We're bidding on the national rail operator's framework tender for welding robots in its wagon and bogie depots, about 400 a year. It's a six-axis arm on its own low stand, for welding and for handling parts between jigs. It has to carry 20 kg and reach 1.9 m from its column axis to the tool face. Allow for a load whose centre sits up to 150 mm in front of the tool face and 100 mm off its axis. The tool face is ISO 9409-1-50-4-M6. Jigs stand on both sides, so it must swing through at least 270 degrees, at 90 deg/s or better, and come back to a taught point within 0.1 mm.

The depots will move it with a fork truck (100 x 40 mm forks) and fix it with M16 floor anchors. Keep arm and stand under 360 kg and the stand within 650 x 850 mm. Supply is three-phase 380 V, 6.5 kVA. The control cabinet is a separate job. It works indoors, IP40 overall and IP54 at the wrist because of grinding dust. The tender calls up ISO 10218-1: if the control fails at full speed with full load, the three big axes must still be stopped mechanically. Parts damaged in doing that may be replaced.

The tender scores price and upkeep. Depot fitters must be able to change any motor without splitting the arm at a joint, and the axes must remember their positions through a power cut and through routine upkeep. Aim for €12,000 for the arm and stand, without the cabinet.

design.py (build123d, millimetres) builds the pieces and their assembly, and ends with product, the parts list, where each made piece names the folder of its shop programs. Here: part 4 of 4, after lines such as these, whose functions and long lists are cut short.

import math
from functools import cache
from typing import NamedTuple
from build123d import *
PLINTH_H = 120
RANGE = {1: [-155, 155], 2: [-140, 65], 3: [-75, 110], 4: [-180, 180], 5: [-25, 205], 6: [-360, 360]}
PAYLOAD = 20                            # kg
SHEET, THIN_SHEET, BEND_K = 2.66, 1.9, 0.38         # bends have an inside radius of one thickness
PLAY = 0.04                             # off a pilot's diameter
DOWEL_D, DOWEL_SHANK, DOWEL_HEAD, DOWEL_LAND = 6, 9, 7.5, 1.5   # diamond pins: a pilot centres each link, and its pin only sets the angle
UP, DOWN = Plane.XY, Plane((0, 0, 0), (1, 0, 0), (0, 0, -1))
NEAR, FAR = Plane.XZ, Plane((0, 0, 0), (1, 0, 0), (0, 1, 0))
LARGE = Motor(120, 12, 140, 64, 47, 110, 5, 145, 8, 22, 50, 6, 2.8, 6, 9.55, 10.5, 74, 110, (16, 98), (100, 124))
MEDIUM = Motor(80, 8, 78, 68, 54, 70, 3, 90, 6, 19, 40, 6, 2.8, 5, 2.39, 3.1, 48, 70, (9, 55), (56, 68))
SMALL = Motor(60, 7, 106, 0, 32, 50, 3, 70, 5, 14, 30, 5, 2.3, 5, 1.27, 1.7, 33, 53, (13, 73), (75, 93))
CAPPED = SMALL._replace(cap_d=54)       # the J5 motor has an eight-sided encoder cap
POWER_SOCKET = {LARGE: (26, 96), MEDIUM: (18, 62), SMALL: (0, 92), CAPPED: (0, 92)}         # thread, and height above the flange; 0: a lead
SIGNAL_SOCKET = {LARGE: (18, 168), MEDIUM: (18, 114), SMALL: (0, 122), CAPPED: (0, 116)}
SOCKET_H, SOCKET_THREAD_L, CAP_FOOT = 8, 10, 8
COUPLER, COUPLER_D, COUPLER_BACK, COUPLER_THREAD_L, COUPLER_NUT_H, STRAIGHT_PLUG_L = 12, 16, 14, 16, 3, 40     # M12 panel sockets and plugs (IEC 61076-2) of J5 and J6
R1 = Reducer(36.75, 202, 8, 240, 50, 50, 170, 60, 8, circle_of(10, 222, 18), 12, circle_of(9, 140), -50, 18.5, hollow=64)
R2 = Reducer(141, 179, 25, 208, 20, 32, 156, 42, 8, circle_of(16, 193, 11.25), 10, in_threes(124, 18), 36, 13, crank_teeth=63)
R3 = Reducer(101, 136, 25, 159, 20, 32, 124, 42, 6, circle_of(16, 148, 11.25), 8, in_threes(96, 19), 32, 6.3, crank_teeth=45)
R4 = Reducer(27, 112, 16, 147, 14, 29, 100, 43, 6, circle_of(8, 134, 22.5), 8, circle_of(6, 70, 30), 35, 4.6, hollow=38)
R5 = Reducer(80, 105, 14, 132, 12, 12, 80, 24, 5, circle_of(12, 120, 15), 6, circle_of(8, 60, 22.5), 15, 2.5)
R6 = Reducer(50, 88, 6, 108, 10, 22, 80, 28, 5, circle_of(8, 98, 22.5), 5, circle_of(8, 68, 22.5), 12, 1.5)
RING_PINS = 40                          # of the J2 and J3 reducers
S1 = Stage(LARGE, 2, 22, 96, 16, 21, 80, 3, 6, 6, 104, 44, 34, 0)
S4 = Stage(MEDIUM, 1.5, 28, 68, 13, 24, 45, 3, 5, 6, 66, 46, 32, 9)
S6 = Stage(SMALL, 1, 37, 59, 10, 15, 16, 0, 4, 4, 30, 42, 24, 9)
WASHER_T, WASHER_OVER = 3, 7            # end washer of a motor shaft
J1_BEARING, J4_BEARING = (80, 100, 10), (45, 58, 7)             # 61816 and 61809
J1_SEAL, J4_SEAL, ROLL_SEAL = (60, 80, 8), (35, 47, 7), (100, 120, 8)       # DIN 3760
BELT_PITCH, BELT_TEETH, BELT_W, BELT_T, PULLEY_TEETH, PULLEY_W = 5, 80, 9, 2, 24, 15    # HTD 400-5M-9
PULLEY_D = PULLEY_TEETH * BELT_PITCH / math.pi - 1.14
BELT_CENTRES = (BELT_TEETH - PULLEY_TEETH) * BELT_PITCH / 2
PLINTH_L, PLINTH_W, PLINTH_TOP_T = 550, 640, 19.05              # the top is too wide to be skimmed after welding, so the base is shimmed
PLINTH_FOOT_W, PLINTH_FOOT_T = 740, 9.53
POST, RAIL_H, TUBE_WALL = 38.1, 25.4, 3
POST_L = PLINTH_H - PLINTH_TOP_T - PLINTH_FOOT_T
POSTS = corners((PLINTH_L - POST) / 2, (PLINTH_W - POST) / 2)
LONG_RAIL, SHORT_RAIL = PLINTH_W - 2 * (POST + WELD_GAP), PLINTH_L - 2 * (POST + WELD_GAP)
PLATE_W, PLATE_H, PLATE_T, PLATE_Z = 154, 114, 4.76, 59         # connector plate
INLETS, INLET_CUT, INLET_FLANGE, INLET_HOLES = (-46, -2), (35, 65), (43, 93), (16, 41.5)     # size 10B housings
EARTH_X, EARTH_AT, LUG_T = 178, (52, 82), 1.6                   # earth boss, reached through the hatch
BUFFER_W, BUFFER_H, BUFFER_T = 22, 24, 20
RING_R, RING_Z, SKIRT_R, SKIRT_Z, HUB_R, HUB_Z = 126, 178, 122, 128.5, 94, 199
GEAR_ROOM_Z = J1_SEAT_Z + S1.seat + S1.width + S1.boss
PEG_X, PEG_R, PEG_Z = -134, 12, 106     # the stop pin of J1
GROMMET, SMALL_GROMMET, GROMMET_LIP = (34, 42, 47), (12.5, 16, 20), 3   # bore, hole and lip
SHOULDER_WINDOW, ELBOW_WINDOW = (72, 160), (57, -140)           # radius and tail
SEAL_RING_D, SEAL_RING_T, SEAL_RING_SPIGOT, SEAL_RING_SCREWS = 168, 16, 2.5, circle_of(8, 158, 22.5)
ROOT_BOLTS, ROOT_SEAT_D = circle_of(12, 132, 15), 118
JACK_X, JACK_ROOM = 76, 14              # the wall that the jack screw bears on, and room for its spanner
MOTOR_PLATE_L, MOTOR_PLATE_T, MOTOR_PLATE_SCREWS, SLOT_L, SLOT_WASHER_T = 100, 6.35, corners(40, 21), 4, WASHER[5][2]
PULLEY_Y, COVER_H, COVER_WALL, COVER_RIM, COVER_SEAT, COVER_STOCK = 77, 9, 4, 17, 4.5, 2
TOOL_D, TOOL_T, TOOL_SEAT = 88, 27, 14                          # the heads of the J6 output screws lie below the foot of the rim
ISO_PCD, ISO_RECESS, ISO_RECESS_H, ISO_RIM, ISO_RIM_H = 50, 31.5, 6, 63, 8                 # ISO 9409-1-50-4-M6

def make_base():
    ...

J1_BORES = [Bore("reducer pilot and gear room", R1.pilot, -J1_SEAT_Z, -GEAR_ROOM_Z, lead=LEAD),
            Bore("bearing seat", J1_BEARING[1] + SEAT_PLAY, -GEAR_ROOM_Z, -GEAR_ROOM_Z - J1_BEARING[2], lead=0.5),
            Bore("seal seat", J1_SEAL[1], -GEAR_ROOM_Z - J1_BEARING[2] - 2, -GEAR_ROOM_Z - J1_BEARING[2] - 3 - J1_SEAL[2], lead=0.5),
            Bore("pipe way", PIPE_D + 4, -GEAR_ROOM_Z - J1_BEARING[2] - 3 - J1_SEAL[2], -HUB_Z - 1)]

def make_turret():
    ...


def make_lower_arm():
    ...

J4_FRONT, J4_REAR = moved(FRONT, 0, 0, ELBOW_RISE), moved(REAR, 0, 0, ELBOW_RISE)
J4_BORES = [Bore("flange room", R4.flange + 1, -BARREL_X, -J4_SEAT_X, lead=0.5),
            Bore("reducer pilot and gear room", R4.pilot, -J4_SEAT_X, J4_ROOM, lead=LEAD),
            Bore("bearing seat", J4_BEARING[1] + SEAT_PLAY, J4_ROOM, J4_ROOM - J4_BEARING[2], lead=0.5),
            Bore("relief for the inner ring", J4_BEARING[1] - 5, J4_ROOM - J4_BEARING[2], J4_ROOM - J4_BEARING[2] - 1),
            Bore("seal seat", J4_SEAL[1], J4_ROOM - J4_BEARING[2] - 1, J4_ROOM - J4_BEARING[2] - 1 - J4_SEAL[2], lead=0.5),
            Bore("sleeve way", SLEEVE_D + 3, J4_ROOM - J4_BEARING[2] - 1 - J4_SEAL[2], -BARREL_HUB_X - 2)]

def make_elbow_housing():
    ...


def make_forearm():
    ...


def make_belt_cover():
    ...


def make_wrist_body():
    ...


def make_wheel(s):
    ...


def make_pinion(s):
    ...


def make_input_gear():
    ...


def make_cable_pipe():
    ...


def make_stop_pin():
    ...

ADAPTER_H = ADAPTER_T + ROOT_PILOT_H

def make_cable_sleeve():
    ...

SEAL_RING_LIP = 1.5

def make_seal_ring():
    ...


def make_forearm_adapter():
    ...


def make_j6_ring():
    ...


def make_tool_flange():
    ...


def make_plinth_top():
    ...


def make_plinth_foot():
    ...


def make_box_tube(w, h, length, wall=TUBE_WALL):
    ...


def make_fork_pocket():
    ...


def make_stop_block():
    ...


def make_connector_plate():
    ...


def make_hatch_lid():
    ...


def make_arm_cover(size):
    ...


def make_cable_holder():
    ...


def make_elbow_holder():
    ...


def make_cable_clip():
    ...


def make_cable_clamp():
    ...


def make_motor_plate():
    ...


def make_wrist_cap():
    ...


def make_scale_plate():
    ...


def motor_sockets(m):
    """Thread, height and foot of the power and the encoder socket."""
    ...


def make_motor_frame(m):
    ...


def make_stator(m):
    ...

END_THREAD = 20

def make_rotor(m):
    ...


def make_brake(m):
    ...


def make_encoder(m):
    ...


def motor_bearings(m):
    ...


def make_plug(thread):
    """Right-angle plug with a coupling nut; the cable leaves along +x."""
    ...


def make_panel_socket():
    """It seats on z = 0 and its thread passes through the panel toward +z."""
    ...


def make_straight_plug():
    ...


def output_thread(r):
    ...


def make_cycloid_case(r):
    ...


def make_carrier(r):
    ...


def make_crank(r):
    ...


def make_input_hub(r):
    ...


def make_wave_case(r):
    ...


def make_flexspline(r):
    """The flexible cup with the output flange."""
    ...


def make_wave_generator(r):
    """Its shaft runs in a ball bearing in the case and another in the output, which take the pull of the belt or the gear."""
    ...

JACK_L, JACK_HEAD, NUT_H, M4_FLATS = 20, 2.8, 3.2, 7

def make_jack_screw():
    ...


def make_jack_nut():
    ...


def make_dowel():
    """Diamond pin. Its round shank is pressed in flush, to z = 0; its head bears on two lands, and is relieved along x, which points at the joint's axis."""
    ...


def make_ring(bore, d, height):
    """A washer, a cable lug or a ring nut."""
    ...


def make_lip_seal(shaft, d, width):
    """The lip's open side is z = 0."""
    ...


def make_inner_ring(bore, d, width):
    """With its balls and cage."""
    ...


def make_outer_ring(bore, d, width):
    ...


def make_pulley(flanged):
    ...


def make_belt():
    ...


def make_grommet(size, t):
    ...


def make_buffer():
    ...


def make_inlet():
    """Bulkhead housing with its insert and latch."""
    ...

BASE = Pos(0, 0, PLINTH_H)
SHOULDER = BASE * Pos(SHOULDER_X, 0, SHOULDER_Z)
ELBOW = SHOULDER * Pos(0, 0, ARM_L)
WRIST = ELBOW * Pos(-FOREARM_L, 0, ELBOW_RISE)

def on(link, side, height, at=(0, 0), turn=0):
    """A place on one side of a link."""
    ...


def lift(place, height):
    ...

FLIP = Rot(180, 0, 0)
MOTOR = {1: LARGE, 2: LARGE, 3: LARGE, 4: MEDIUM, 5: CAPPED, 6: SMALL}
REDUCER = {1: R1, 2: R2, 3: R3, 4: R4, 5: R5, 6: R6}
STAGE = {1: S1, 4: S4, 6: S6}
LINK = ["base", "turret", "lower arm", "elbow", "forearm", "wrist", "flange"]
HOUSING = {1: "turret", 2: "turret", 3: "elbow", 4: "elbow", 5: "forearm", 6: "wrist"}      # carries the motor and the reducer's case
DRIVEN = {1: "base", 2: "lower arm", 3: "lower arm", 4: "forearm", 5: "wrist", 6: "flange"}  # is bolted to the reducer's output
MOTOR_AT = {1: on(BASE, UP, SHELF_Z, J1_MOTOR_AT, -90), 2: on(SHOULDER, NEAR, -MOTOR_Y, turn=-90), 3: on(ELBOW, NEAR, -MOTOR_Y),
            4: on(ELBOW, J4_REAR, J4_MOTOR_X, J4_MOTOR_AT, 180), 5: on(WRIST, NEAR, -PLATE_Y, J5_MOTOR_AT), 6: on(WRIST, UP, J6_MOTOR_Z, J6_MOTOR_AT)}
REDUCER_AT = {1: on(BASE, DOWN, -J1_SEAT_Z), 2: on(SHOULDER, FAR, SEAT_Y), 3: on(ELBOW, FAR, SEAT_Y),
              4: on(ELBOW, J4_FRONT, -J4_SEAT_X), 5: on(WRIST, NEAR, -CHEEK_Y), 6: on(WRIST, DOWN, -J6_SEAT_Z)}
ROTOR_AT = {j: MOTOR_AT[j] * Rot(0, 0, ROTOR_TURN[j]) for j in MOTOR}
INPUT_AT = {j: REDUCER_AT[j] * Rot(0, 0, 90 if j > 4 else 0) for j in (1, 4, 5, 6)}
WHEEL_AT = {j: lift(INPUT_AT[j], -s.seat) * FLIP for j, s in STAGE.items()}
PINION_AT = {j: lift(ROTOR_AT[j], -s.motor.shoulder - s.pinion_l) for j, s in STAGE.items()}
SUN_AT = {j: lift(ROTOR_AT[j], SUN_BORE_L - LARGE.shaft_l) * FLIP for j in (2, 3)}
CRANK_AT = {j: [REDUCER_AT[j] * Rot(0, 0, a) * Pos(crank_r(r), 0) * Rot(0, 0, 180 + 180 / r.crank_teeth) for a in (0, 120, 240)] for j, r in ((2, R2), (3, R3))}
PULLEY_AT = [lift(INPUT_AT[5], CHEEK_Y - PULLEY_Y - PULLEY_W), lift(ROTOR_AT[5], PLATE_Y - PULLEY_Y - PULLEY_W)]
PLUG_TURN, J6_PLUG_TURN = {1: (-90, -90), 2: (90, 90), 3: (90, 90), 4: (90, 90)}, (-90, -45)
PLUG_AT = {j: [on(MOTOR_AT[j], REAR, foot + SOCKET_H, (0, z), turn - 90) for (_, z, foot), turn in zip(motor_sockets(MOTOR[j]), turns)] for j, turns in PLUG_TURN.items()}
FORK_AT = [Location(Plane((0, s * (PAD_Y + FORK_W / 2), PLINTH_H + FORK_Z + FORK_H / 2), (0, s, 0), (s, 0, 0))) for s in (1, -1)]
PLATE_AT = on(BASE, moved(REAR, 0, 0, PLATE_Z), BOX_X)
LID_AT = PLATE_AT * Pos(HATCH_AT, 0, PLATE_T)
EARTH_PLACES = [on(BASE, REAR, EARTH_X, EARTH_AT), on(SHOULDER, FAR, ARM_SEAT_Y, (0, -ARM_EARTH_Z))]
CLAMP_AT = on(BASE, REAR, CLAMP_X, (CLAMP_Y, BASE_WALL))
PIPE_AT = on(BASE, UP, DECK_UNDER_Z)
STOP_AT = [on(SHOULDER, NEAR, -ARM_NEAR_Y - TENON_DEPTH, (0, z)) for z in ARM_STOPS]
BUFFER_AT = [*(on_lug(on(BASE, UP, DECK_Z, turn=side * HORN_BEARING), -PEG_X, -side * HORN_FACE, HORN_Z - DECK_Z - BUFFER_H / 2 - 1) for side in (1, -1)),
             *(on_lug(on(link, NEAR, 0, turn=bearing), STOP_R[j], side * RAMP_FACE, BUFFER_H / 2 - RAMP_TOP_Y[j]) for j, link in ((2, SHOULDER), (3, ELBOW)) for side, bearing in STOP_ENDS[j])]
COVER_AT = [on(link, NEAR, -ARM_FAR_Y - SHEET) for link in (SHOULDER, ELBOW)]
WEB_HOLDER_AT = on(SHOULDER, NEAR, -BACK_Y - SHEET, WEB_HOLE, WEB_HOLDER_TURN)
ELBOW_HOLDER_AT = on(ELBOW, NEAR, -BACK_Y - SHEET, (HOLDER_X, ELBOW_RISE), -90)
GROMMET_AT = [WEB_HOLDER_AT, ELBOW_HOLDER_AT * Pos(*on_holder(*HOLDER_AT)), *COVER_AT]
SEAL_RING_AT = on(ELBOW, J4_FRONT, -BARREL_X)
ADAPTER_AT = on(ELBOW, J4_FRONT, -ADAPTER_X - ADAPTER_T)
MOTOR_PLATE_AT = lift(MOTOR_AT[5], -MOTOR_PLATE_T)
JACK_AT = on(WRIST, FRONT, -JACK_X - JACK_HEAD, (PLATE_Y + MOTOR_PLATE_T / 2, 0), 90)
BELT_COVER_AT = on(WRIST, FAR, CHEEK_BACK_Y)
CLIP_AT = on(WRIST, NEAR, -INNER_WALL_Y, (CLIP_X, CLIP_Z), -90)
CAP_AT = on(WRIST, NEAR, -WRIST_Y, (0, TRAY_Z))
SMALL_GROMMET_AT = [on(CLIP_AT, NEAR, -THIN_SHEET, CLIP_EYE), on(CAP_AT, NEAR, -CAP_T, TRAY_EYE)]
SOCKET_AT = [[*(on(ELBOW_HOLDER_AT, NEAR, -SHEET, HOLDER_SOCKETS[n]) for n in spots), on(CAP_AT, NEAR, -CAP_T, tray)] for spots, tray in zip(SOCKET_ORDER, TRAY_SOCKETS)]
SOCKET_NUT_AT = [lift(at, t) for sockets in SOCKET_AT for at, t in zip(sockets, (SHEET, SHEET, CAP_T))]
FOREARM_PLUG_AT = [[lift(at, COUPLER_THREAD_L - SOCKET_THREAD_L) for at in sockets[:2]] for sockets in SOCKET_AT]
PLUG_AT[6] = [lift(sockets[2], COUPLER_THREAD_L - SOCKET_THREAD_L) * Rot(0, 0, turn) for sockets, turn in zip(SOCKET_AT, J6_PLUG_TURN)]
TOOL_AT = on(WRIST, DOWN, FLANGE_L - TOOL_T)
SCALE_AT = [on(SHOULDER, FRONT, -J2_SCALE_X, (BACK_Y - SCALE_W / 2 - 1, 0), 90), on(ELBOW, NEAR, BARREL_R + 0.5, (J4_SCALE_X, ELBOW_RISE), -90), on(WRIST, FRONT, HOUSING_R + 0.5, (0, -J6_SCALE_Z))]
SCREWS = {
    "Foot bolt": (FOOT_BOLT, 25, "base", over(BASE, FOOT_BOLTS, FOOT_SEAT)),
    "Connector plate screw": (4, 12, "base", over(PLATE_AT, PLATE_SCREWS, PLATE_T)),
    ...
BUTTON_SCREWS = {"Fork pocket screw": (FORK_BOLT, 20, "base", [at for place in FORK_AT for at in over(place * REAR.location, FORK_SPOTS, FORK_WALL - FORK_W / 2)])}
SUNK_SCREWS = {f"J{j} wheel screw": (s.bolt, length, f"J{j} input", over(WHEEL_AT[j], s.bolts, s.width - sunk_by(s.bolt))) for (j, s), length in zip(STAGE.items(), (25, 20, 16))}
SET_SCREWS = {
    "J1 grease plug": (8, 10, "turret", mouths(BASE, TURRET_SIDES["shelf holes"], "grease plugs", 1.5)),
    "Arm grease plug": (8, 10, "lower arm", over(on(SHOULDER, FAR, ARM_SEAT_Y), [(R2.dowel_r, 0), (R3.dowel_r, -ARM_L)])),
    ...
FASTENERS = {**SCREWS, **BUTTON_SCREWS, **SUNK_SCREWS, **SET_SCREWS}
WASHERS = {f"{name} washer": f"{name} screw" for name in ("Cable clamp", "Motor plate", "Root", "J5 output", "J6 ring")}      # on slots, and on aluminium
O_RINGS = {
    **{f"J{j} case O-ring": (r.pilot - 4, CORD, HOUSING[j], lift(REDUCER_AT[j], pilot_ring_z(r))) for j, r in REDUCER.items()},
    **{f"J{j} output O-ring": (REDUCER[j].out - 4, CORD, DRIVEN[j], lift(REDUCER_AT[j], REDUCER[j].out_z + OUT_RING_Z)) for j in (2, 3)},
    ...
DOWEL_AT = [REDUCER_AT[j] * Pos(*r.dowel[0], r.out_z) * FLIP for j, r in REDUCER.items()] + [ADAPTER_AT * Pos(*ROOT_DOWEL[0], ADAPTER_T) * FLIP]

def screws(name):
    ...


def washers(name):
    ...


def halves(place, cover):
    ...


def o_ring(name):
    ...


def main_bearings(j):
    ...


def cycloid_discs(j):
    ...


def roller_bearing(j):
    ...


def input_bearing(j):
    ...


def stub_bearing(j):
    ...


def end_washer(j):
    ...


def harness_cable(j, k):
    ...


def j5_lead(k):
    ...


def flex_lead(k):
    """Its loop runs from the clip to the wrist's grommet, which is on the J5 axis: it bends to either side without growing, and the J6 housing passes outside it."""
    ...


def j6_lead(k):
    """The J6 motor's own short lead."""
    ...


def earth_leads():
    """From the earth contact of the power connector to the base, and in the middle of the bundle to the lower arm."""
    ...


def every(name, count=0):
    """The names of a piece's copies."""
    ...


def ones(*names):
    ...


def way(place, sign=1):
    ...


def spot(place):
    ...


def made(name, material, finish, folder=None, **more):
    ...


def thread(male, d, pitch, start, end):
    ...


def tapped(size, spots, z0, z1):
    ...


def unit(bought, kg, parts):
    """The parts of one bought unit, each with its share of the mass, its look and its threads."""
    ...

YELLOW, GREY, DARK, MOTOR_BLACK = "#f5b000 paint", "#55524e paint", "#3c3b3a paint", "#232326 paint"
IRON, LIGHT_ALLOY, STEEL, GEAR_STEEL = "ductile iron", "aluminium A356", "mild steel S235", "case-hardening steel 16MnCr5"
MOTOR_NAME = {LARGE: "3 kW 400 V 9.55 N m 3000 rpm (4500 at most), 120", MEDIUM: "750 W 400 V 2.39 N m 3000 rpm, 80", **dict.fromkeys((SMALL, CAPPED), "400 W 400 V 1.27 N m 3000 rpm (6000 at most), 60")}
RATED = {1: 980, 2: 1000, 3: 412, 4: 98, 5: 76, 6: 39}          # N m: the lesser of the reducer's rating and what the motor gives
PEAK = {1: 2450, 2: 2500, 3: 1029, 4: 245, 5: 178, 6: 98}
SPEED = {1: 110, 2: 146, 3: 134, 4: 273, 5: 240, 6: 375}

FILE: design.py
def motor_pieces(j):
    m = MOTOR[j]
    sockets = [thread(True, d, 1, (foot + SOCKET_H, 0, z), (foot + SOCKET_H + SOCKET_THREAD_L, 0, z)) for d, z, foot in motor_sockets(m) if d]
    pieces = unit(f"AC servo motor {MOTOR_NAME[m]} frame, with 24 V brake and multi-turn absolute encoder that needs no battery (J{j})", m.kg, {
        f"J{j} motor frame": (0.55, MOTOR_BLACK if j < 5 else "#3f3e48 paint", sockets), f"J{j} stator": (0.17, "copper", None),
        f"J{j} rotor": (0.16, "steel", tapped(m.end_screw, [(0, 0)], -m.shaft_l, END_THREAD - m.shaft_l)),
        f"J{j} brake": (0.07, "zinc steel", None), f"J{j} encoder": (0.018, "green plastic", None), f"J{j} motor bearing": (0.016, "steel", None)})
    for kind, (d, *_) in zip(("power", "encoder"), motor_sockets(m)):
        if d:
            pieces[f"J{j} {kind} plug"] = {"bought": f"keyed right-angle {kind} plug M{d}x1, {'630 V 30 A' if kind == 'power' else '60 V 3 A'}", "grams": 5 * d,
                                           "material": "zinc", "finish": MOTOR_BLACK, "threads": [thread(False, d, 1, (0, 0, 0), (0, 0, SOCKET_THREAD_L))]}
    return pieces


def reducer_pieces(j):
    r, s = REDUCER[j], STAGE.get(j)
    output = tapped(r.out_bolt, r.out_bolts, r.out_z, r.out_z - output_thread(r))
    wheel = s and tapped(s.bolt, s.bolts, -s.seat, -r.pilot_l - 1)
    case = {f"J{j} reducer case": (0.41 if j > 4 else 0.35, YELLOW if j == 5 else "blackened steel", None)}
    if j > 4:
        return unit(f"strain wave reducer size 25, {r.ratio}:1, {RATED[j]} N m, with crossed-roller bearing and input shaft on two ball bearings", r.kg, {
            **case, f"J{j} flexspline": (0.395, YELLOW if j == 5 else "steel", output), f"J{j} crossed-roller bearing": (0.06, "steel", None),
            f"J{j} wave generator": (0.12, "steel", wheel), f"J{j} input bearing": (0.01, "steel", None), f"J{j} stub bearing": (0.005, "steel", None)})
    return unit(f"{'hollow ' * bool(s)}two-stage cycloidal reducer {r.ratio}:1, {RATED[j]} N m, 1 arcmin{', with output seal' * (j < 4)}", r.kg, {
        **case, f"J{j} reducer carrier": (0.38, "steel", output), f"J{j} main bearing": (0.02, "steel", None), f"J{j} cycloid disc": (0.075, "steel", None),
        **({f"J{j} input hub": (0.08, "steel", wheel)} if s else {f"J{j} crank": (0.027, "steel", None)})})


def size_name(sizes):
    return "x".join(map(str, sizes))


def rubber(bought, grams):
    return {"bought": bought, "material": "rubber NBR", "finish": "black rubber", "grams": grams}


def coupler(bought, grams, male, length):
    return {"bought": bought, "material": "zinc", "finish": MOTOR_BLACK, "grams": grams, "threads": [thread(male, COUPLER, 1, (0, 0, 0), (0, 0, length))]}


def pulley(kind, grams):
    return {"bought": f"toothed pulley HTD 24-5M, {kind}, bore 14 with keyway", "material": "aluminium", "finish": "aluminium", "grams": grams,
            "threads": [thread(False, 4, 0.7, (PULLEY_D / 2 - 2, 0, PULLEY_W / 2), (SMALL.shaft / 2 + SMALL.keyway, 0, PULLEY_W / 2))]}


CODING = {"power": "M-coded, 6 poles, 630 V 8 A", "encoder": "A-coded, 8 poles, 30 V 2 A"}
PAINTED_OVER = ("Root screw", "Seal ring screw", "J5 case screw", "J5 output screw", "J6 ring screw", "Belt cover screw", "J1 grease plug", "J4 grease plug", "J4 drain plug", "J6 grease plug",
                "J2 outlet plug", "J3 outlet plug", "J4 outlet plug", "J6 outlet plug")
PIECES = {
    **made("Plinth foot", STEEL, DARK), **made("Plinth post", STEEL, DARK), **made("Plinth long rail", STEEL, DARK),
    **made("Plinth short rail", STEEL, DARK), **made("Plinth top", STEEL, DARK),
    **made("Base", IRON, GREY), **made("Fork pocket", "structural steel S355", GREY), **made("Connector plate", STEEL, GREY), **made("Hatch lid", STEEL, GREY),
    **made("Cable clamp", STEEL, GREY), **made("Cable pipe", "steel C45", "blackened steel"), **made("Arm stop block", "alloy steel 42CrMo4", YELLOW, "stop_block"),
    **made("Turret", IRON, YELLOW), **made("Stop pin", "alloy steel 42CrMo4", YELLOW), **made("Cable holder", STEEL, YELLOW), **made("Input gear", GEAR_STEEL, "steel"),
    **made("Lower arm", IRON, YELLOW), **made("Shoulder cover", STEEL, YELLOW), **made("Elbow cover", STEEL, YELLOW),
    **made("Elbow housing", LIGHT_ALLOY, YELLOW), **made("Elbow holder", STEEL, MOTOR_BLACK), **made("Seal ring", "aluminium 6061-T6", YELLOW), **made("Forearm adapter", "steel C45", YELLOW),
    **made("Cable sleeve", "steel C45", "blackened steel"), **made("Forearm", LIGHT_ALLOY, YELLOW, inside=MOTOR_BLACK), **made("Motor plate", STEEL, "zinc steel"), **made("Cable clip", STEEL, MOTOR_BLACK),
    **made("Belt cover", LIGHT_ALLOY, YELLOW), **made("Wrist body", LIGHT_ALLOY, YELLOW), **made("Wrist cap", "aluminium 5052-H32", "aluminium"),
    **made("J6 ring", "aluminium 6061-T6", YELLOW), **made("Tool flange", "steel C45", "blackened steel"), **made("Scale plate", "stainless steel 304", "stainless steel"),
    **{name: piece for j in STAGE for part in ("wheel", "pinion") for name, piece in made(f"J{j} {part}", GEAR_STEEL, "steel").items()},
    **{name: piece for j in MOTOR for name, piece in {**motor_pieces(j), **reducer_pieces(j)}.items()},
    **{name: {"bought": f"{norm} M{size}x{length}", "finish": YELLOW if name in PAINTED_OVER else "blackened steel"}
       for norm, table in (("ISO4762", SCREWS), ("ISO7380", BUTTON_SCREWS), ("ISO10642", SUNK_SCREWS), ("ISO4026", SET_SCREWS)) for name, (size, length, _, _) in table.items()},
    **{name: {"bought": f"ISO7089 M{FASTENERS[screw][0]}", **({"finish": YELLOW} if screw in PAINTED_OVER else {})} for name, screw in WASHERS.items()},
    **{name: {"bought": f"ORING {bore}x{cord}", "material": "rubber NBR"} for name, (bore, cord, _, _) in O_RINGS.items()},
    **{f"J{j} end washer": {"bought": f"shaft end washer {MOTOR[j].shaft + WASHER_OVER} x {WASHER_T}", "material": "steel", "finish": "blackened steel", "grams": 10} for j in STAGE},
    **unit(f"deep groove ball bearing 61816, {size_name(J1_BEARING)}", 0.15, {"J1 bearing inner ring": (0.55, "steel", None), "J1 bearing outer ring": (0.45, "steel", None)}),
    **unit(f"deep groove ball bearing 61809, {size_name(J4_BEARING)}", 0.04, {"J4 bearing inner ring": (0.55, "steel", None), "J4 bearing outer ring": (0.45, "steel", None)}),
    "J1 lip seal": rubber(f"shaft seal DIN 3760 {size_name(J1_SEAL)}", 25), "J4 lip seal": rubber(f"shaft seal DIN 3760 {size_name(J4_SEAL)}", 9),
    "Roll lip seal": rubber(f"shaft seal DIN 3760 {size_name(ROLL_SEAL)}", 45),
    "Grommet": rubber(f"split cable grommet {size_name(GROMMET[:2])}", 8), "Small grommet": rubber(f"split cable grommet {size_name(SMALL_GROMMET[:2])}", 2),
    "Buffer": {"bought": f"polyurethane buffer 95 Shore A, {size_name((BUFFER_W, BUFFER_H, BUFFER_T))}", "material": "rubber", "finish": YELLOW, "grams": 12},
    "Belt": {**rubber("toothed belt HTD 400-5M-9", 14), "material": "rubber CR"},
    "Pulley": pulley("flanged", 40), "Driven pulley": pulley("without flanges", 35),
    **{name: piece for kind, coding in CODING.items() for name, piece in (
        (f"{kind.capitalize()} socket", coupler(f"panel socket M12x1, {coding}", 20, True, COUPLER_THREAD_L)),
        (f"Forearm {kind} plug", coupler(f"straight plug M12x1, {coding}", 25, False, SOCKET_THREAD_L)),
        (f"J6 {kind} plug", coupler(f"right-angle plug M12x1, {coding}", 30, False, SOCKET_THREAD_L)))},
    "Socket nut": coupler("slotted ring nut M12x1 of a panel socket", 2, False, COUPLER_NUT_H),
    "Earth lug": {"bought": "ring lug M6 for 4 mm2, with its lock washer", "material": "copper", "finish": "zinc steel", "grams": 1},
    "Jack screw": {"bought": f"ISO4017 M4x{JACK_L}"}, "Jack nut": {"bought": "ISO4032 M4"},
    "Dowel": {"bought": f"diamond locating pin, hardened and ground, shank {DOWEL_D} p6 x {DOWEL_SHANK}, head {DOWEL_D - PLAY:g} x {DOWEL_HEAD}", "material": "steel", "finish": "steel", "grams": 3},
    "Power connector": {"bought": "modular heavy-duty connector size 10B, 20 poles 500 V 16 A, 12 poles 250 V 10 A and earth", "material": "aluminium", "finish": "grey paint", "grams": 190},
    "Encoder connector": {"bought": "heavy-duty connector size 10B, 42 poles, 250 V 10 A", "material": "aluminium", "finish": "grey paint", "grams": 180}}


def motor_parts(j):
    return ones(*(f"J{j} {part}" for part in ("motor frame", "stator", "brake", "encoder"))) + every(f"J{j} motor bearing", 2)


def plugs(j):
    return ones(f"J{j} power plug", f"J{j} encoder plug") if j in PLUG_AT else []


def case_parts(j):
    return ones(f"J{j} reducer case") + (every(f"J{j} main bearing", 2) if j < 5 else ones(f"J{j} crossed-roller bearing", f"J{j} input bearing"))


def output_parts(j):
    return ones(f"J{j} reducer carrier") + every(f"J{j} cycloid disc", 2) if j < 5 else ones(f"J{j} flexspline", f"J{j} stub bearing")


def input_parts(j):
    return every(f"J{j} crank", 3) if j in CRANK_AT else ones(f"J{j} input hub" if j < 5 else f"J{j} wave generator")


PLINTH_FRAME = every("Plinth post", 4), every("Plinth long rail", 2), every("Plinth short rail", 2)
ELBOW_SOCKETS, ELBOW_NUTS = every("Power socket", 2) + every("Encoder socket", 2), [f"Socket nut-{k}" for k in (1, 2, 4, 5)]
WRIST_SOCKETS, WRIST_NUTS = ["Power socket-3", "Encoder socket-3"], ["Socket nut-3", "Socket nut-6"]
FOREARM_PLUGS = every("Forearm power plug", 2) + every("Forearm encoder plug", 2)
BODIES = {
    "base": ones("Base"),
    "turret": ones("Turret", "Stop pin", "J1 bearing outer ring", "J1 lip seal", "Cable holder", "Grommet", "Scale plate") + ["Buffer-3", "Buffer-4"],
    "lower arm": ones("Lower arm") + every("Shoulder cover", 2) + every("Elbow cover", 2) + every("Arm stop block", 2) + ["Grommet-3", "Grommet-4", "Earth lug-2"],
    "elbow": ones("Elbow housing", "J4 bearing outer ring", "J4 lip seal", "Seal ring", "Roll lip seal", "Elbow holder") + ["Grommet-2", "Scale plate-2", "Buffer-5", "Buffer-6"]
             + ELBOW_SOCKETS + ELBOW_NUTS + FOREARM_PLUGS,
    "forearm": ones("Forearm", "Forearm adapter", "Cable sleeve", "Motor plate", "Jack screw", "Jack nut", "Belt", "Belt cover", "Cable clip", "Small grommet") + ["Dowel-7"],
    "wrist": ones("Wrist body", "Wrist cap", "J6 ring") + ["Small grommet-2", "Scale plate-3"] + WRIST_SOCKETS + WRIST_NUTS,
    "flange": ones("Tool flange"),
    "J1 input": ones("J1 input hub", "J1 wheel", "J1 bearing inner ring"), "J4 input": ones("J4 input hub", "J4 wheel", "J4 bearing inner ring"),
    "J5 input": ones("J5 wave generator", "Driven pulley"), "J6 input": ones("J6 wave generator", "J6 wheel"),
    **{f"J{j} rotor": ones(f"J{j} rotor", f"J{j} pinion", f"J{j} end washer") for j in STAGE},
    "J2 rotor": ["J2 rotor-1", "Input gear-1"], "J3 rotor": ["J3 rotor-1", "Input gear-2"], "J5 rotor": ones("J5 rotor", "Pulley"),
    **{f"J{j} crank {k}": [f"J{j} crank-{k}"] for j in CRANK_AT for k in (1, 2, 3)}}
for j in MOTOR:
    BODIES[HOUSING[j]] += motor_parts(j) + plugs(j) + case_parts(j)
    BODIES[DRIVEN[j]] += output_parts(j) + [f"Dowel-{j}"]
for name, (_, _, body, _) in FASTENERS.items():
    BODIES[body] += every(name)
for name, screw in WASHERS.items():
    BODIES[FASTENERS[screw][2]] += every(name)
for name, (_, _, body, _) in O_RINGS.items():
    BODIES[body] += ones(name)

AXIS = {1: [0, 0, 1], 2: [0, 1, 0], 3: [0, 1, 0], 4: [-1, 0, 0], 5: [0, 1, 0], 6: [0, 0, -1]}


def hinge(name, j, carrier, body, place, **more):
    return {"name": name, "type": "hinge", "on": carrier, "moves": body, "at": spot(place), "axis": AXIS[j], **more}


# The ranges are the controller's. The buffers of J1 to J3 are met just beyond them; J4 to J6 have no hard stops.
JOINTS = [*(hinge(f"J{j}", j, LINK[j - 1], LINK[j], REDUCER_AT[j], range=RANGE[j]) for j in MOTOR),
          *(hinge(f"J{j} rotor", j, HOUSING[j], f"J{j} rotor", MOTOR_AT[j]) for j in MOTOR),
          *(hinge(f"J{j} input", j, HOUSING[j], f"J{j} input", REDUCER_AT[j]) for j in INPUT_AT),
          *(hinge(f"J{j} crank {k}", j, DRIVEN[j], f"J{j} crank {k}", at) for j in CRANK_AT for k, at in enumerate(CRANK_AT[j], 1))]
SENSE = {1: -1, 2: 1, 3: -1, 4: 1, 5: -1, 6: -1}        # of a reducer's input, seen from its case
COUPLES = [
    *({"follows": f"J{j} input", "drive": f"J{j}", "ratio": SENSE[j] * REDUCER[j].ratio, "between": [input_parts(j)[0], output_parts(j)[0]], "unit": True} for j in INPUT_AT),
    *({"follows": f"J{j} rotor", "drive": f"J{j} input", "ratio": -s.ratio, "between": ones(f"J{j} pinion", f"J{j} wheel")} for j, s in STAGE.items()),
    {"follows": "J5 rotor", "drive": "J5 input", "between": ones("Pulley", "Driven pulley"), "belt": "Belt-1"},
    *({"follows": f"J2 crank {k}", "drive": "J2", "ratio": -RING_PINS, "between": [f"J2 crank-{k}", "J2 cycloid disc-1"], "unit": True} for k in (1, 2, 3)),
    *({"follows": f"J3 crank {k}", "drive": "J3", "ratio": RING_PINS, "between": [f"J3 crank-{k}", "Input gear-2"], "planet": True} for k in (1, 2, 3)),
    *({"follows": f"J{j} rotor", "drive": f"J{j}", "ratio": SENSE[j] * REDUCER[j].ratio, "between": [f"Input gear-{j - 1}", f"J{j} crank-1"], "planet": True} for j in CRANK_AT)]

# What each plug, each screw that turns with a shaft and each screw of the J6 ring is locked into. All others are held by their preload:
# they are class 12.9, and where head or thread bears on aluminium they are tightened only as class 8.8 (M5 to 7 kN, M6 to 10 kN).
LOCKED = {"J1 outlet plug": "Base-1", **dict.fromkeys(("J1 grease plug", "J2 outlet plug"), "Turret-1"), **dict.fromkeys(("Arm grease plug", "Arm gauge plug"), "Lower arm-1"),
          **dict.fromkeys(("J3 outlet plug", "J4 grease plug", "J4 outlet plug", "J4 drain plug"), "Elbow housing-1"),
          **dict.fromkeys(("J6 grease plug", "J6 outlet plug", "J6 ring screw"), "Wrist body-1"),
          "Ring gauge plug": "Seal ring-1", "Adapter gauge plug": "Forearm adapter-1", "Driven pulley screw": "Driven pulley-1", "Motor pulley screw": "Pulley-1",
          **{f"J{j} shaft screw": f"J{j} rotor-1" for j in (*STAGE, *SUN_AT)}, **{f"J{j} wheel screw": input_parts(j)[0] for j in STAGE}}
JOINS = [
    *([screw, host, "glue"] for name, host in LOCKED.items() for screw in every(name)),                                # anaerobic thread locker and sealant
    ["Stop pin-1", "Turret-1", "glue"], ["Cable sleeve-1", "Forearm adapter-1", "glue"],                                # retaining compound, against a shoulder
    *([tube_name, plate, "weld"] for tube_name in PLINTH_FRAME[0] for plate in ones("Plinth foot", "Plinth top")),      # MIG fillets
    *([rail, "Plinth top-1", "weld"] for rail in PLINTH_FRAME[1] + PLINTH_FRAME[2]),
    *([f"Buffer-{2 * k + n}", casting, "glue"] for k, casting in enumerate(ones("Base", "Turret", "Elbow housing")) for n in (1, 2)),
    *([f"Scale plate-{k}", casting, "glue"] for k, casting in enumerate(ones("Turret", "Elbow housing", "Wrist body"), 1)),
    *([f"Dowel-{k}", seat, "press"] for k, seat in enumerate(ones("Base", "Lower arm", "Lower arm", "Forearm adapter", "Wrist body", "Tool flange", "Forearm"), 1)),
    *([a, b, "press"] for a, b in (ones("J1 lip seal", "Turret"), ones("J4 lip seal", "Elbow housing"), ones("Roll lip seal", "Seal ring"),
                                   ones("J1 bearing inner ring", "J1 input hub"), ones("J4 bearing inner ring", "J4 input hub")))]


def put(copies, place=None, sign=1, travel=250):
    """One step: the copies come in along the z axis of that place."""
    return {"put": copies, **({"from": way(place, sign), "travel": travel} if place else {})}


def drive_in(name, part=slice(None)):
    _, _, _, places = FASTENERS[WASHERS.get(name, name)]
    return put(every(name)[part], places[part][0])


def with_washers(name):
    return [drive_in(f"{name} washer"), drive_in(f"{name} screw")]


def opened(name):
    return {"put": [name], "in_place": "opened"}


def group(name, *steps):
    return {"group": name, "steps": list(steps)}


def reducer_on_bench(j):
    """The reducer gets its wheel or pulley, its O-rings and, pressed on by the inner ring, the bearing of its hub."""
    rings = [opened(f"J{j} {seat} O-ring-1") for seat in ("case", "output")[:1 + (j in CRANK_AT)]]      # stretched on
    rings += [put(ones(f"J{j} output O-ring"), REDUCER_AT[j])] if REDUCER[j].hollow else []
    wheel = [put(ones(f"J{j} wheel"), WHEEL_AT[j]), drive_in(f"J{j} wheel screw")] if j in STAGE else []
    bearing = [put(ones(f"J{j} bearing inner ring", f"J{j} bearing outer ring"), WHEEL_AT[j])] if REDUCER[j].hollow else []
    pulley = [put(ones("Driven pulley"), BELT_COVER_AT), drive_in("Driven pulley screw")] if j == 5 else []
    return group(f"J{j} reducer", put(case_parts(j) + output_parts(j) + input_parts(j)), *wheel, *pulley, *bearing, *rings)


def fit_reducer(j):
    return [reducer_on_bench(j), put([f"@J{j} reducer"], REDUCER_AT[j]), drive_in(f"J{j} case screw")] if j < 6 else [reducer_on_bench(j), put(["@J6 reducer"], REDUCER_AT[j])]


def fit_motor(j):
    """The motor gets its gear on the bench, and goes in over its O-ring."""
    gear_on = [put(ones(f"J{j} pinion"), MOTOR_AT[j], -1), put(ones(f"J{j} end washer"), MOTOR_AT[j], -1)] if j in STAGE else [put([f"Input gear-{j - 1}"], MOTOR_AT[j], -1)]
    ring = [put(ones(f"J{j} motor O-ring"), MOTOR_AT[j])]
    return [group(f"J{j} motor", put(motor_parts(j) + ones(f"J{j} rotor")), *gear_on, drive_in(f"J{j} shaft screw")),
            *ring, put([f"@J{j} motor"], MOTOR_AT[j]), drive_in(f"J{j} motor screw")]


ORDER = [
    put(ones("Plinth foot")), put(PLINTH_FRAME[0], BASE),
    group("plinth top", put(ones("Plinth top")), put(PLINTH_FRAME[1], BASE, -1), put(PLINTH_FRAME[2], BASE, -1)), put(["@plinth top"], BASE),
    group("foot",
          put(ones("Base")), put(["Dowel-1"], BASE), put(["Buffer-1", "Buffer-2"], BASE), drive_in("J1 outlet plug"),
          group("turret", put(ones("Turret")), put(ones("Stop pin"), BASE, -1), put(["Buffer-3", "Buffer-4"], REDUCER_AT[2]), put(ones("J1 lip seal"), REDUCER_AT[1]), *fit_reducer(1),
                drive_in("J1 grease plug"), drive_in("J2 outlet plug"), put(["Scale plate-1"], SCALE_AT[0])),
          put(["@turret"], BASE), drive_in("J1 output screw"),
          group("pipe", put(ones("Cable pipe")), opened("Cable pipe O-ring-1")), put(["@pipe"], BASE, -1), drive_in("Cable pipe screw")),
    put(["@foot"], BASE), drive_in("Foot bolt"),
    *(step for k in (0, 1) for step in (put([f"Fork pocket-{k + 1}"], BASE), drive_in("Fork pocket screw", slice(4 * k, 4 * k + 4)))),
    *fit_motor(1), *fit_reducer(2), put(ones("Cable holder"), WEB_HOLDER_AT, -1), drive_in("Turret holder screw"),
    group("lower arm", put(ones("Lower arm")), put(["Dowel-2", "Dowel-3"], REDUCER_AT[2], -1),
          put(every("Arm stop block", 2), STOP_AT[0]), drive_in("Arm stop screw"), drive_in("Arm gauge plug"), drive_in("Arm grease plug")),
    put(["@lower arm"], REDUCER_AT[2]), drive_in("J2 output screw"), *fit_motor(2),
    group("elbow",
          put(ones("Elbow housing")), put(["Buffer-5", "Buffer-6"], REDUCER_AT[3]), *fit_reducer(3),
          put(ones("J4 lip seal"), REDUCER_AT[4]), *fit_reducer(4),
          group("seal ring", put(ones("Seal ring")), put(ones("Roll lip seal"), SEAL_RING_AT, -1), drive_in("Ring gauge plug")),
          put(["@seal ring"], SEAL_RING_AT), drive_in("Seal ring screw"),
          group("adapter", put(ones("Forearm adapter")), put(["Dowel-4"], ADAPTER_AT, -1), put(ones("Cable sleeve"), ADAPTER_AT), drive_in("Adapter gauge plug")),
          put(["@adapter"], ADAPTER_AT), drive_in("J4 output screw"), *fit_motor(4), *(drive_in(f"{name} plug") for name in ("J4 grease", "J4 outlet", "J4 drain", "J3 outlet")),
          put(ones("Elbow holder"), ELBOW_HOLDER_AT, -1), drive_in("Elbow holder screw"), put(["Scale plate-2"], SCALE_AT[1])),
    put(["@elbow"], REDUCER_AT[3], -1), drive_in("J3 output screw"), *fit_motor(3),
    group("forearm",
          put(ones("Forearm")), put(["Dowel-7"], ADAPTER_AT, -1), *fit_reducer(5), put(ones("Cable clip"), CLIP_AT), drive_in("Cable clip screw"),
          group("wrist", put(ones("Wrist body")), put(["Dowel-5"], REDUCER_AT[5], -1), *fit_reducer(6), put(ones("J6 ring"), TOOL_AT), *with_washers("J6 ring"),
                group("tool flange", put(ones("Tool flange")), put(["Dowel-6"], TOOL_AT, -1)),
                put(["@tool flange"], TOOL_AT), drive_in("J6 output screw"), drive_in("J6 grease plug"), drive_in("J6 outlet plug"), put(["Scale plate-3"], SCALE_AT[2])),
          put(["@wrist"], REDUCER_AT[5]), *with_washers("J5 output"), put(ones("Wrist cap"), CAP_AT), drive_in("Wrist cap screw"), *fit_motor(6),
          put(WRIST_SOCKETS, SOCKET_AT[0][2], -1, 30), put(WRIST_NUTS, SOCKET_AT[0][2], travel=30),
          group("J5 motor", put(ones("Motor plate")), group("jack", put(ones("Jack screw")), put(ones("Jack nut"), JACK_AT, -1)), put(["@jack"], JACK_AT),
                put(motor_parts(5) + ones("J5 rotor"), MOTOR_AT[5]), drive_in("J5 motor screw"), put(ones("Pulley"), BELT_COVER_AT), drive_in("Motor pulley screw")),
          put(["@J5 motor"], BELT_COVER_AT), *with_washers("Motor plate"),
          {"put": ones("Belt"), "in_place": "wound"},       # it is hung on the motor's pulley, slid sideways onto the driven one, which has no flanges, and jacked tight
          put(ones("Belt cover"), BELT_COVER_AT), drive_in("Belt cover screw"),
          *(opened(name) for name in every("Small grommet", 2))),
    put(["@forearm"], ADAPTER_AT),
    *({"put": [name], "path": [[-40, 0, 0], [0, round(3 * y, 1), round(-3 * z, 1)]]} for part in ("washer", "screw") for name, (y, z) in zip(every(f"Root {part}"), ROOT_BOLTS)),
    # The harness is wired to its connectors and tested on the bench. It is pulled in from the box under the loose clamp, and its plate goes on.
    # The clamp and the earth lug are screwed through the hatch; grommets and half covers close round the cables.
    put(ones("Cable clamp"), CLAMP_AT),
    group("connector plate", put(ones("Connector plate")), put(ones("Power connector", "Encoder connector"), PLATE_AT), drive_in("Connector screw")),
    put(["@connector plate"], PLATE_AT), drive_in("Connector plate screw"), *with_washers("Cable clamp"),
    *(step for k, link in enumerate(("Base", "Arm")) for step in (put([f"Earth lug-{k + 1}"], EARTH_PLACES[k]), drive_in(f"{link} earth screw"))),
    *(step for k, link in enumerate(("Shoulder", "Elbow")) for step in (put(every(f"{link} cover", 2), COVER_AT[k], -1), drive_in(f"{link} cover screw"))),
    *(opened(name) for name in every("Grommet", 4)),
    put(ELBOW_SOCKETS, SOCKET_AT[0][0], -1), put(ELBOW_NUTS, SOCKET_AT[0][0], travel=20), put(FOREARM_PLUGS, SOCKET_AT[0][0], travel=20),
    *(put([name], at, travel=40) for j in PLUG_TURN for name, at in zip(plugs(j), PLUG_AT[j])),
    *({"put": [name], "path": [[0, 0, -SOCKET_THREAD_L - 1], [40, 0, 0]]} for name in plugs(6)),
    put(ones("Hatch lid"), LID_AT), drive_in("Hatch lid screw")]


if __name__ == "__main__":
    assembly = Compound(children=[
        Pos(0, 0, 0) * make_plinth_foot(),  # Plinth foot-1
        *[Pos(*at, PLINTH_FOOT_T + POST_L / 2) * make_box_tube(POST, POST, POST_L) for at in POSTS],  # Plinth post
        *[Pos(x, 0, PLINTH_H - PLINTH_TOP_T - RAIL_H / 2) * Rot(90, 0, 0) * make_box_tube(POST, RAIL_H, LONG_RAIL) for x, _ in POSTS[:2]],  # Plinth long rail
        *[Pos(0, y, PLINTH_H - PLINTH_TOP_T - RAIL_H / 2) * Rot(90, 90, 0) * make_box_tube(POST, RAIL_H, SHORT_RAIL) for _, y in POSTS[1:3]],  # Plinth short rail
        Pos(0, 0, PLINTH_H - PLINTH_TOP_T) * make_plinth_top(),  # Plinth top-1
        BASE * make_base(),  # Base-1
        *screws("Foot bolt"),  # Foot bolt
        *[at * make_fork_pocket() for at in FORK_AT],  # Fork pocket
        *screws("Fork pocket screw"),  # Fork pocket screw
        PLATE_AT * make_connector_plate(),  # Connector plate-1
        *screws("Connector plate screw"),  # Connector plate screw
        PLATE_AT * Pos(INLETS[0], 0, PLATE_T) * make_inlet(),  # Power connector-1
        PLATE_AT * Pos(INLETS[1], 0, PLATE_T) * make_inlet(),  # Encoder connector-1
        *screws("Connector screw"),  # Connector screw
        LID_AT * make_hatch_lid(),  # Hatch lid-1
        *screws("Hatch lid screw"),  # Hatch lid screw
        CLAMP_AT * make_cable_clamp(),  # Cable clamp-1
        *washers("Cable clamp washer"),  # Cable clamp washer
        *screws("Cable clamp screw"),  # Cable clamp screw
        *[at * make_ring(6.4, 12, LUG_T) for at in EARTH_PLACES],  # Earth lug
        *screws("Base earth screw"),  # Base earth screw
        *screws("Arm earth screw"),  # Arm earth screw
        PIPE_AT * make_cable_pipe(),  # Cable pipe-1
        o_ring("Cable pipe O-ring"),  # Cable pipe O-ring-1
        *screws("Cable pipe screw"),  # Cable pipe screw
        *screws("J1 outlet plug"),  # J1 outlet plug
        *[at * make_stop_block() for at in STOP_AT],  # Arm stop block
        *[at * make_buffer() for at in BUFFER_AT],  # Buffer
        *screws("Arm stop screw"),  # Arm stop screw
        *[at * make_dowel() for at in DOWEL_AT],  # Dowel
        BASE * make_turret(),  # Turret-1
        on(BASE, UP, SKIRT_Z, (PEG_X, 0)) * make_stop_pin(),  # Stop pin-1
        REDUCER_AT[1] * make_cycloid_case(R1),  # J1 reducer case-1
        REDUCER_AT[1] * make_carrier(R1),  # J1 reducer carrier-1
        *main_bearings(1),  # J1 main bearing
        *cycloid_discs(1),  # J1 cycloid disc
        INPUT_AT[1] * make_input_hub(R1),  # J1 input hub-1
        o_ring("J1 case O-ring"),  # J1 case O-ring-1
        o_ring("J1 output O-ring"),  # J1 output O-ring-1
        *screws("J1 case screw"),  # J1 case screw
        *screws("J1 output screw"),  # J1 output screw
        WHEEL_AT[1] * make_wheel(S1),  # J1 wheel-1
        PINION_AT[1] * make_pinion(S1),  # J1 pinion-1
        end_washer(1),  # J1 end washer-1
        *screws("J1 wheel screw"),  # J1 wheel screw
        *screws("J1 shaft screw"),  # J1 shaft screw
        on(BASE, UP, GEAR_ROOM_Z) * make_inner_ring(*J1_BEARING),  # J1 bearing inner ring-1
        on(BASE, UP, GEAR_ROOM_Z) * make_outer_ring(*J1_BEARING),  # J1 bearing outer ring-1
        on(BASE, UP, -J1_BORES[2].floor - J1_SEAL[2]) * make_lip_seal(*J1_SEAL),  # J1 lip seal-1
        *screws("J1 grease plug"),  # J1 grease plug
        *screws("J2 outlet plug"),  # J2 outlet plug
        MOTOR_AT[1] * make_motor_frame(LARGE),  # J1 motor frame-1
        MOTOR_AT[1] * make_stator(LARGE),  # J1 stator-1
        ROTOR_AT[1] * make_rotor(LARGE),  # J1 rotor-1
        MOTOR_AT[1] * make_brake(LARGE),  # J1 brake-1
        MOTOR_AT[1] * make_encoder(LARGE),  # J1 encoder-1
        *[MOTOR_AT[1] * bearing for bearing in motor_bearings(LARGE)],  # J1 motor bearing
        *screws("J1 motor screw"),  # J1 motor screw
        o_ring("J1 motor O-ring"),  # J1 motor O-ring-1
        PLUG_AT[1][0] * make_plug(POWER_SOCKET[LARGE][0]),  # J1 power plug-1
        PLUG_AT[1][1] * make_plug(SIGNAL_SOCKET[LARGE][0]),  # J1 encoder plug-1
        REDUCER_AT[2] * make_cycloid_case(R2),  # J2 reducer case-1
        REDUCER_AT[2] * make_carrier(R2),  # J2 reducer carrier-1
        *main_bearings(2),  # J2 main bearing
        *cycloid_discs(2),  # J2 cycloid disc
        *[at * make_crank(R2) for at in CRANK_AT[2]],  # J2 crank
        o_ring("J2 case O-ring"),  # J2 case O-ring-1
        o_ring("J2 output O-ring"),  # J2 output O-ring-1
        *screws("J2 case screw"),  # J2 case screw
        *screws("J2 output screw"),  # J2 output screw
        *[at * make_input_gear() for at in SUN_AT.values()],  # Input gear
        *screws("J2 shaft screw"),  # J2 shaft screw
        MOTOR_AT[2] * make_motor_frame(LARGE),  # J2 motor frame-1
        MOTOR_AT[2] * make_stator(LARGE),  # J2 stator-1
        ROTOR_AT[2] * make_rotor(LARGE),  # J2 rotor-1
        MOTOR_AT[2] * make_brake(LARGE),  # J2 brake-1
        MOTOR_AT[2] * make_encoder(LARGE),  # J2 encoder-1
        *[MOTOR_AT[2] * bearing for bearing in motor_bearings(LARGE)],  # J2 motor bearing
        *screws("J2 motor screw"),  # J2 motor screw
        o_ring("J2 motor O-ring"),  # J2 motor O-ring-1
        PLUG_AT[2][0] * make_plug(POWER_SOCKET[LARGE][0]),  # J2 power plug-1
        PLUG_AT[2][1] * make_plug(SIGNAL_SOCKET[LARGE][0]),  # J2 encoder plug-1
        WEB_HOLDER_AT * make_cable_holder(),  # Cable holder-1
        *screws("Turret holder screw"),  # Turret holder screw
        ELBOW_HOLDER_AT * make_elbow_holder(),  # Elbow holder-1
        *screws("Elbow holder screw"),  # Elbow holder screw
        *[at * make_panel_socket() for at in SOCKET_AT[0]],  # Power socket
        *[at * make_panel_socket() for at in SOCKET_AT[1]],  # Encoder socket
        *[at * make_ring(COUPLER, COUPLER_D, COUPLER_NUT_H) for at in SOCKET_NUT_AT],  # Socket nut
        *[at * make_straight_plug() for at in FOREARM_PLUG_AT[0]],  # Forearm power plug
        *[at * make_straight_plug() for at in FOREARM_PLUG_AT[1]],  # Forearm encoder plug
        SHOULDER * make_lower_arm(),  # Lower arm-1
        *halves(COVER_AT[0], make_arm_cover(SHOULDER_WINDOW)),  # Shoulder cover
        *halves(COVER_AT[1], make_arm_cover(ELBOW_WINDOW)),  # Elbow cover
        *screws("Shoulder cover screw"),  # Shoulder cover screw
        *screws("Elbow cover screw"),  # Elbow cover screw
        *[at * make_grommet(GROMMET, SHEET) for at in GROMMET_AT],  # Grommet
        *screws("Arm grease plug"),  # Arm grease plug
        *screws("Arm gauge plug"),  # Arm gauge plug
        ELBOW * make_elbow_housing(),  # Elbow housing-1
        REDUCER_AT[3] * make_cycloid_case(R3),  # J3 reducer case-1
        REDUCER_AT[3] * make_carrier(R3),  # J3 reducer carrier-1
        *main_bearings(3),  # J3 main bearing
        *cycloid_discs(3),  # J3 cycloid disc
        *[at * make_crank(R3) for at in CRANK_AT[3]],  # J3 crank
        o_ring("J3 case O-ring"),  # J3 case O-ring-1
        o_ring("J3 output O-ring"),  # J3 output O-ring-1
        *screws("J3 case screw"),  # J3 case screw
        *screws("J3 output screw"),  # J3 output screw
        *screws("J3 shaft screw"),  # J3 shaft screw
        MOTOR_AT[3] * make_motor_frame(LARGE),  # J3 motor frame-1
        MOTOR_AT[3] * make_stator(LARGE),  # J3 stator-1
        ROTOR_AT[3] * make_rotor(LARGE),  # J3 rotor-1
        MOTOR_AT[3] * make_brake(LARGE),  # J3 brake-1
        MOTOR_AT[3] * make_encoder(LARGE),  # J3 encoder-1
        *[MOTOR_AT[3] * bearing for bearing in motor_bearings(LARGE)],  # J3 motor bearing
        *screws("J3 motor screw"),  # J3 motor screw
        o_ring("J3 motor O-ring"),  # J3 motor O-ring-1
        PLUG_AT[3][0] * make_plug(POWER_SOCKET[LARGE][0]),  # J3 power plug-1
        PLUG_AT[3][1] * make_plug(SIGNAL_SOCKET[LARGE][0]),  # J3 encoder plug-1
        REDUCER_AT[4] * make_cycloid_case(R4),  # J4 reducer case-1
        REDUCER_AT[4] * make_carrier(R4),  # J4 reducer carrier-1
        *main_bearings(4),  # J4 main bearing
        *cycloid_discs(4),  # J4 cycloid disc
        INPUT_AT[4] * make_input_hub(R4),  # J4 input hub-1
        o_ring("J4 case O-ring"),  # J4 case O-ring-1
        o_ring("J4 output O-ring"),  # J4 output O-ring-1
        *screws("J4 case screw"),  # J4 case screw
        *screws("J4 output screw"),  # J4 output screw
        WHEEL_AT[4] * make_wheel(S4),  # J4 wheel-1
        PINION_AT[4] * make_pinion(S4),  # J4 pinion-1
        end_washer(4),  # J4 end washer-1
        *screws("J4 wheel screw"),  # J4 wheel screw
        *screws("J4 shaft screw"),  # J4 shaft screw
        on(ELBOW, J4_FRONT, J4_BORES[2].floor) * make_inner_ring(*J4_BEARING),  # J4 bearing inner ring-1
        on(ELBOW, J4_FRONT, J4_BORES[2].floor) * make_outer_ring(*J4_BEARING),  # J4 bearing outer ring-1
        on(ELBOW, J4_REAR, -J4_BORES[4].top) * make_lip_seal(*J4_SEAL),  # J4 lip seal-1
        MOTOR_AT[4] * make_motor_frame(MEDIUM),  # J4 motor frame-1
        MOTOR_AT[4] * make_stator(MEDIUM),  # J4 stator-1
        ROTOR_AT[4] * make_rotor(MEDIUM),  # J4 rotor-1
        MOTOR_AT[4] * make_brake(MEDIUM),  # J4 brake-1
        MOTOR_AT[4] * make_encoder(MEDIUM),  # J4 encoder-1
        *[MOTOR_AT[4] * bearing for bearing in motor_bearings(MEDIUM)],  # J4 motor bearing
        *screws("J4 motor screw"),  # J4 motor screw
        o_ring("J4 motor O-ring"),  # J4 motor O-ring-1
        PLUG_AT[4][0] * make_plug(POWER_SOCKET[MEDIUM][0]),  # J4 power plug-1
        PLUG_AT[4][1] * make_plug(SIGNAL_SOCKET[MEDIUM][0]),  # J4 encoder plug-1
        *screws("J3 outlet plug"),  # J3 outlet plug
        *screws("J4 grease plug"),  # J4 grease plug
        *screws("J4 outlet plug"),  # J4 outlet plug
        *screws("J4 drain plug"),  # J4 drain plug
        SEAL_RING_AT * make_seal_ring(),  # Seal ring-1
        lift(SEAL_RING_AT, SEAL_RING_T - SEAL_RING_LIP - ROLL_SEAL[2]) * make_lip_seal(*ROLL_SEAL),  # Roll lip seal-1
        *screws("Seal ring screw"),  # Seal ring screw
        *screws("Ring gauge plug"),  # Ring gauge plug
        ADAPTER_AT * make_forearm_adapter(),  # Forearm adapter-1
        lift(ADAPTER_AT, ADAPTER_H) * FLIP * make_cable_sleeve(),  # Cable sleeve-1
        *screws("Adapter gauge plug"),  # Adapter gauge plug
        WRIST * make_forearm(),  # Forearm-1
        *washers("Root washer"),  # Root washer
        *screws("Root screw"),  # Root screw
        CLIP_AT * make_cable_clip(),  # Cable clip-1
        *screws("Cable clip screw"),  # Cable clip screw
        *[at * make_grommet(SMALL_GROMMET, THIN_SHEET) for at in SMALL_GROMMET_AT],  # Small grommet
        REDUCER_AT[5] * make_wave_case(R5),  # J5 reducer case-1
        REDUCER_AT[5] * make_flexspline(R5),  # J5 flexspline-1
        roller_bearing(5),  # J5 crossed-roller bearing-1
        INPUT_AT[5] * make_wave_generator(R5),  # J5 wave generator-1
        input_bearing(5),  # J5 input bearing-1
        stub_bearing(5),  # J5 stub bearing-1
        o_ring("J5 case O-ring"),  # J5 case O-ring-1
        *screws("J5 case screw"),  # J5 case screw
        *washers("J5 output washer"),  # J5 output washer
        *screws("J5 output screw"),  # J5 output screw
        MOTOR_AT[5] * make_motor_frame(CAPPED),  # J5 motor frame-1
        MOTOR_AT[5] * make_stator(CAPPED),  # J5 stator-1
        ROTOR_AT[5] * make_rotor(CAPPED),  # J5 rotor-1
        MOTOR_AT[5] * make_brake(CAPPED),  # J5 brake-1
        MOTOR_AT[5] * make_encoder(CAPPED),  # J5 encoder-1
        *[MOTOR_AT[5] * bearing for bearing in motor_bearings(CAPPED)],  # J5 motor bearing
        *screws("J5 motor screw"),  # J5 motor screw
        MOTOR_PLATE_AT * make_motor_plate(),  # Motor plate-1
        *washers("Motor plate washer"),  # Motor plate washer
        *screws("Motor plate screw"),  # Motor plate screw
        JACK_AT * make_jack_screw(),  # Jack screw-1
        lift(JACK_AT, JACK_X + JACK_HEAD - BELT_CENTRES + MOTOR_PLATE_L / 2) * make_jack_nut(),  # Jack nut-1
        PULLEY_AT[0] * make_pulley(flanged=False),  # Driven pulley-1
        PULLEY_AT[1] * make_pulley(flanged=True),  # Pulley-1
        *screws("Driven pulley screw"),  # Driven pulley screw
        *screws("Motor pulley screw"),  # Motor pulley screw
        on(WRIST, FAR, PULLEY_Y + PULLEY_W / 2, (BELT_CENTRES / 2, 0)) * make_belt(),  # Belt-1
        BELT_COVER_AT * make_belt_cover(),  # Belt cover-1
        *screws("Belt cover screw"),  # Belt cover screw
        WRIST * make_wrist_body(),  # Wrist body-1
        CAP_AT * make_wrist_cap(),  # Wrist cap-1
        *screws("Wrist cap screw"),  # Wrist cap screw
        REDUCER_AT[6] * make_wave_case(R6),  # J6 reducer case-1
        REDUCER_AT[6] * make_flexspline(R6),  # J6 flexspline-1
        roller_bearing(6),  # J6 crossed-roller bearing-1
        INPUT_AT[6] * make_wave_generator(R6),  # J6 wave generator-1
        input_bearing(6),  # J6 input bearing-1
        stub_bearing(6),  # J6 stub bearing-1
        o_ring("J6 case O-ring"),  # J6 case O-ring-1
        *washers("J6 ring washer"),  # J6 ring washer
        *screws("J6 ring screw"),  # J6 ring screw
        *screws("J6 output screw"),  # J6 output screw
        WHEEL_AT[6] * make_wheel(S6),  # J6 wheel-1
        PINION_AT[6] * make_pinion(S6),  # J6 pinion-1
        end_washer(6),  # J6 end washer-1
        *screws("J6 wheel screw"),  # J6 wheel screw
        *screws("J6 shaft screw"),  # J6 shaft screw
        MOTOR_AT[6] * make_motor_frame(SMALL),  # J6 motor frame-1
        MOTOR_AT[6] * make_stator(SMALL),  # J6 stator-1
        ROTOR_AT[6] * make_rotor(SMALL),  # J6 rotor-1
        MOTOR_AT[6] * make_brake(SMALL),  # J6 brake-1
        MOTOR_AT[6] * make_encoder(SMALL),  # J6 encoder-1
        *[MOTOR_AT[6] * bearing for bearing in motor_bearings(SMALL)],  # J6 motor bearing
        *screws("J6 motor screw"),  # J6 motor screw
        o_ring("J6 motor O-ring"),  # J6 motor O-ring-1
        PLUG_AT[6][0] * make_plug(COUPLER),  # J6 power plug-1
        PLUG_AT[6][1] * make_plug(COUPLER),  # J6 encoder plug-1
        *screws("J6 grease plug"),  # J6 grease plug
        *screws("J6 outlet plug"),  # J6 outlet plug
        REDUCER_AT[6] * make_j6_ring(),  # J6 ring-1
        TOOL_AT * make_tool_flange(),  # Tool flange-1

        *[at * make_scale_plate() for at in SCALE_AT],  # Scale plate
    ])

    product = {
        "name": "Six-axis welding robot arm", "yearly": 400,
        "pieces": PIECES, "bodies": BODIES, "joins": JOINS, "joints": JOINTS, "couples": COUPLES, "order": ORDER,
        "drives": [{"joint": f"J{j}", "by": ones(f"J{j} stator", f"J{j} rotor"), "rated": RATED[j], "peak": PEAK[j], "speed": SPEED[j], "brake": True} for j in MOTOR],
        "tools": [{"on": "Tool flange-1", "at": spot(lift(TOOL_AT, TOOL_T)), "payload_kg": PAYLOAD}],
        # Supply, all from the cabinet, which is left out (three-phase 380 V, 6.5 kVA):
        #   motor rail   560 V DC link, one drive an axis; limited to 16 A to each of J1 to J3 (4 x 2.5 mm2), 6 A to J4 (4 x 1), 3.5 A to each of J5 and J6 (4 x 0.5)
        #   brake rail   24 V, 4 A; one output an axis (0.9 A for J1 to J3, 0.45 A for J4, 0.3 A for J5 and J6), on two cores of each power cable
        #   encoder rail 5 V, 0.15 A an axis, with the serial pair to that axis's drive, in each encoder cable
        # The power cables start at the power connector, the encoder cables at the encoder connector; those of J1 to J4 end in their motors' plugs, those of J5 and J6
        # in four sockets on the elbow. The J5 motor's own leads plug in there; a pair of flexing leads with a plug at each end goes on to the J6 motor's sockets on the wrist.
        # Earth: each motor's earth core earths the link that it is bolted to, on a bare seat; the base and the lower arm, which carry no motor, have leads of their own.
        # The two-channel stop circuit in the cabinet takes the torque off all drives and drops the brake rail, which closes the brakes. The arm has no fan.
        "cables": [*(harness_cable(j, k) for j in MOTOR for k in (0, 1)), *(lead(k) for lead in (j5_lead, flex_lead, j6_lead) for k in (0, 1)), *earth_leads()],
        "show": [{"move": {"J1": 40, "J2": -45, "J3": 5, "J5": 20}, "seconds": 1.4},
                 {"move": {"J1": -40, "J4": 35, "J6": 180}, "seconds": 2, "steady": True},
                 {"move": {"J1": -70, "J2": 10, "J3": 30, "J4": -90, "J5": 120, "J6": -180}, "seconds": 1.4},
                 {"move": {f"J{j}": 0 for j in MOTOR}, "seconds": 1.2}],
        "carries": [{"on": ["Tool flange-1"], "newtons": round(9.81 * PAYLOAD)}],
        "stands": False, "mounted": ["Plinth foot-1"],
        # 230 kg for the arm, and 90 kg estimated for the plinth
        "spec": {"grams": 320000, "volts": 380, "watts": 6500, "ip": 40, "mates": [["Tool flange-1", f"PCD {ISO_PCD}"]]}}
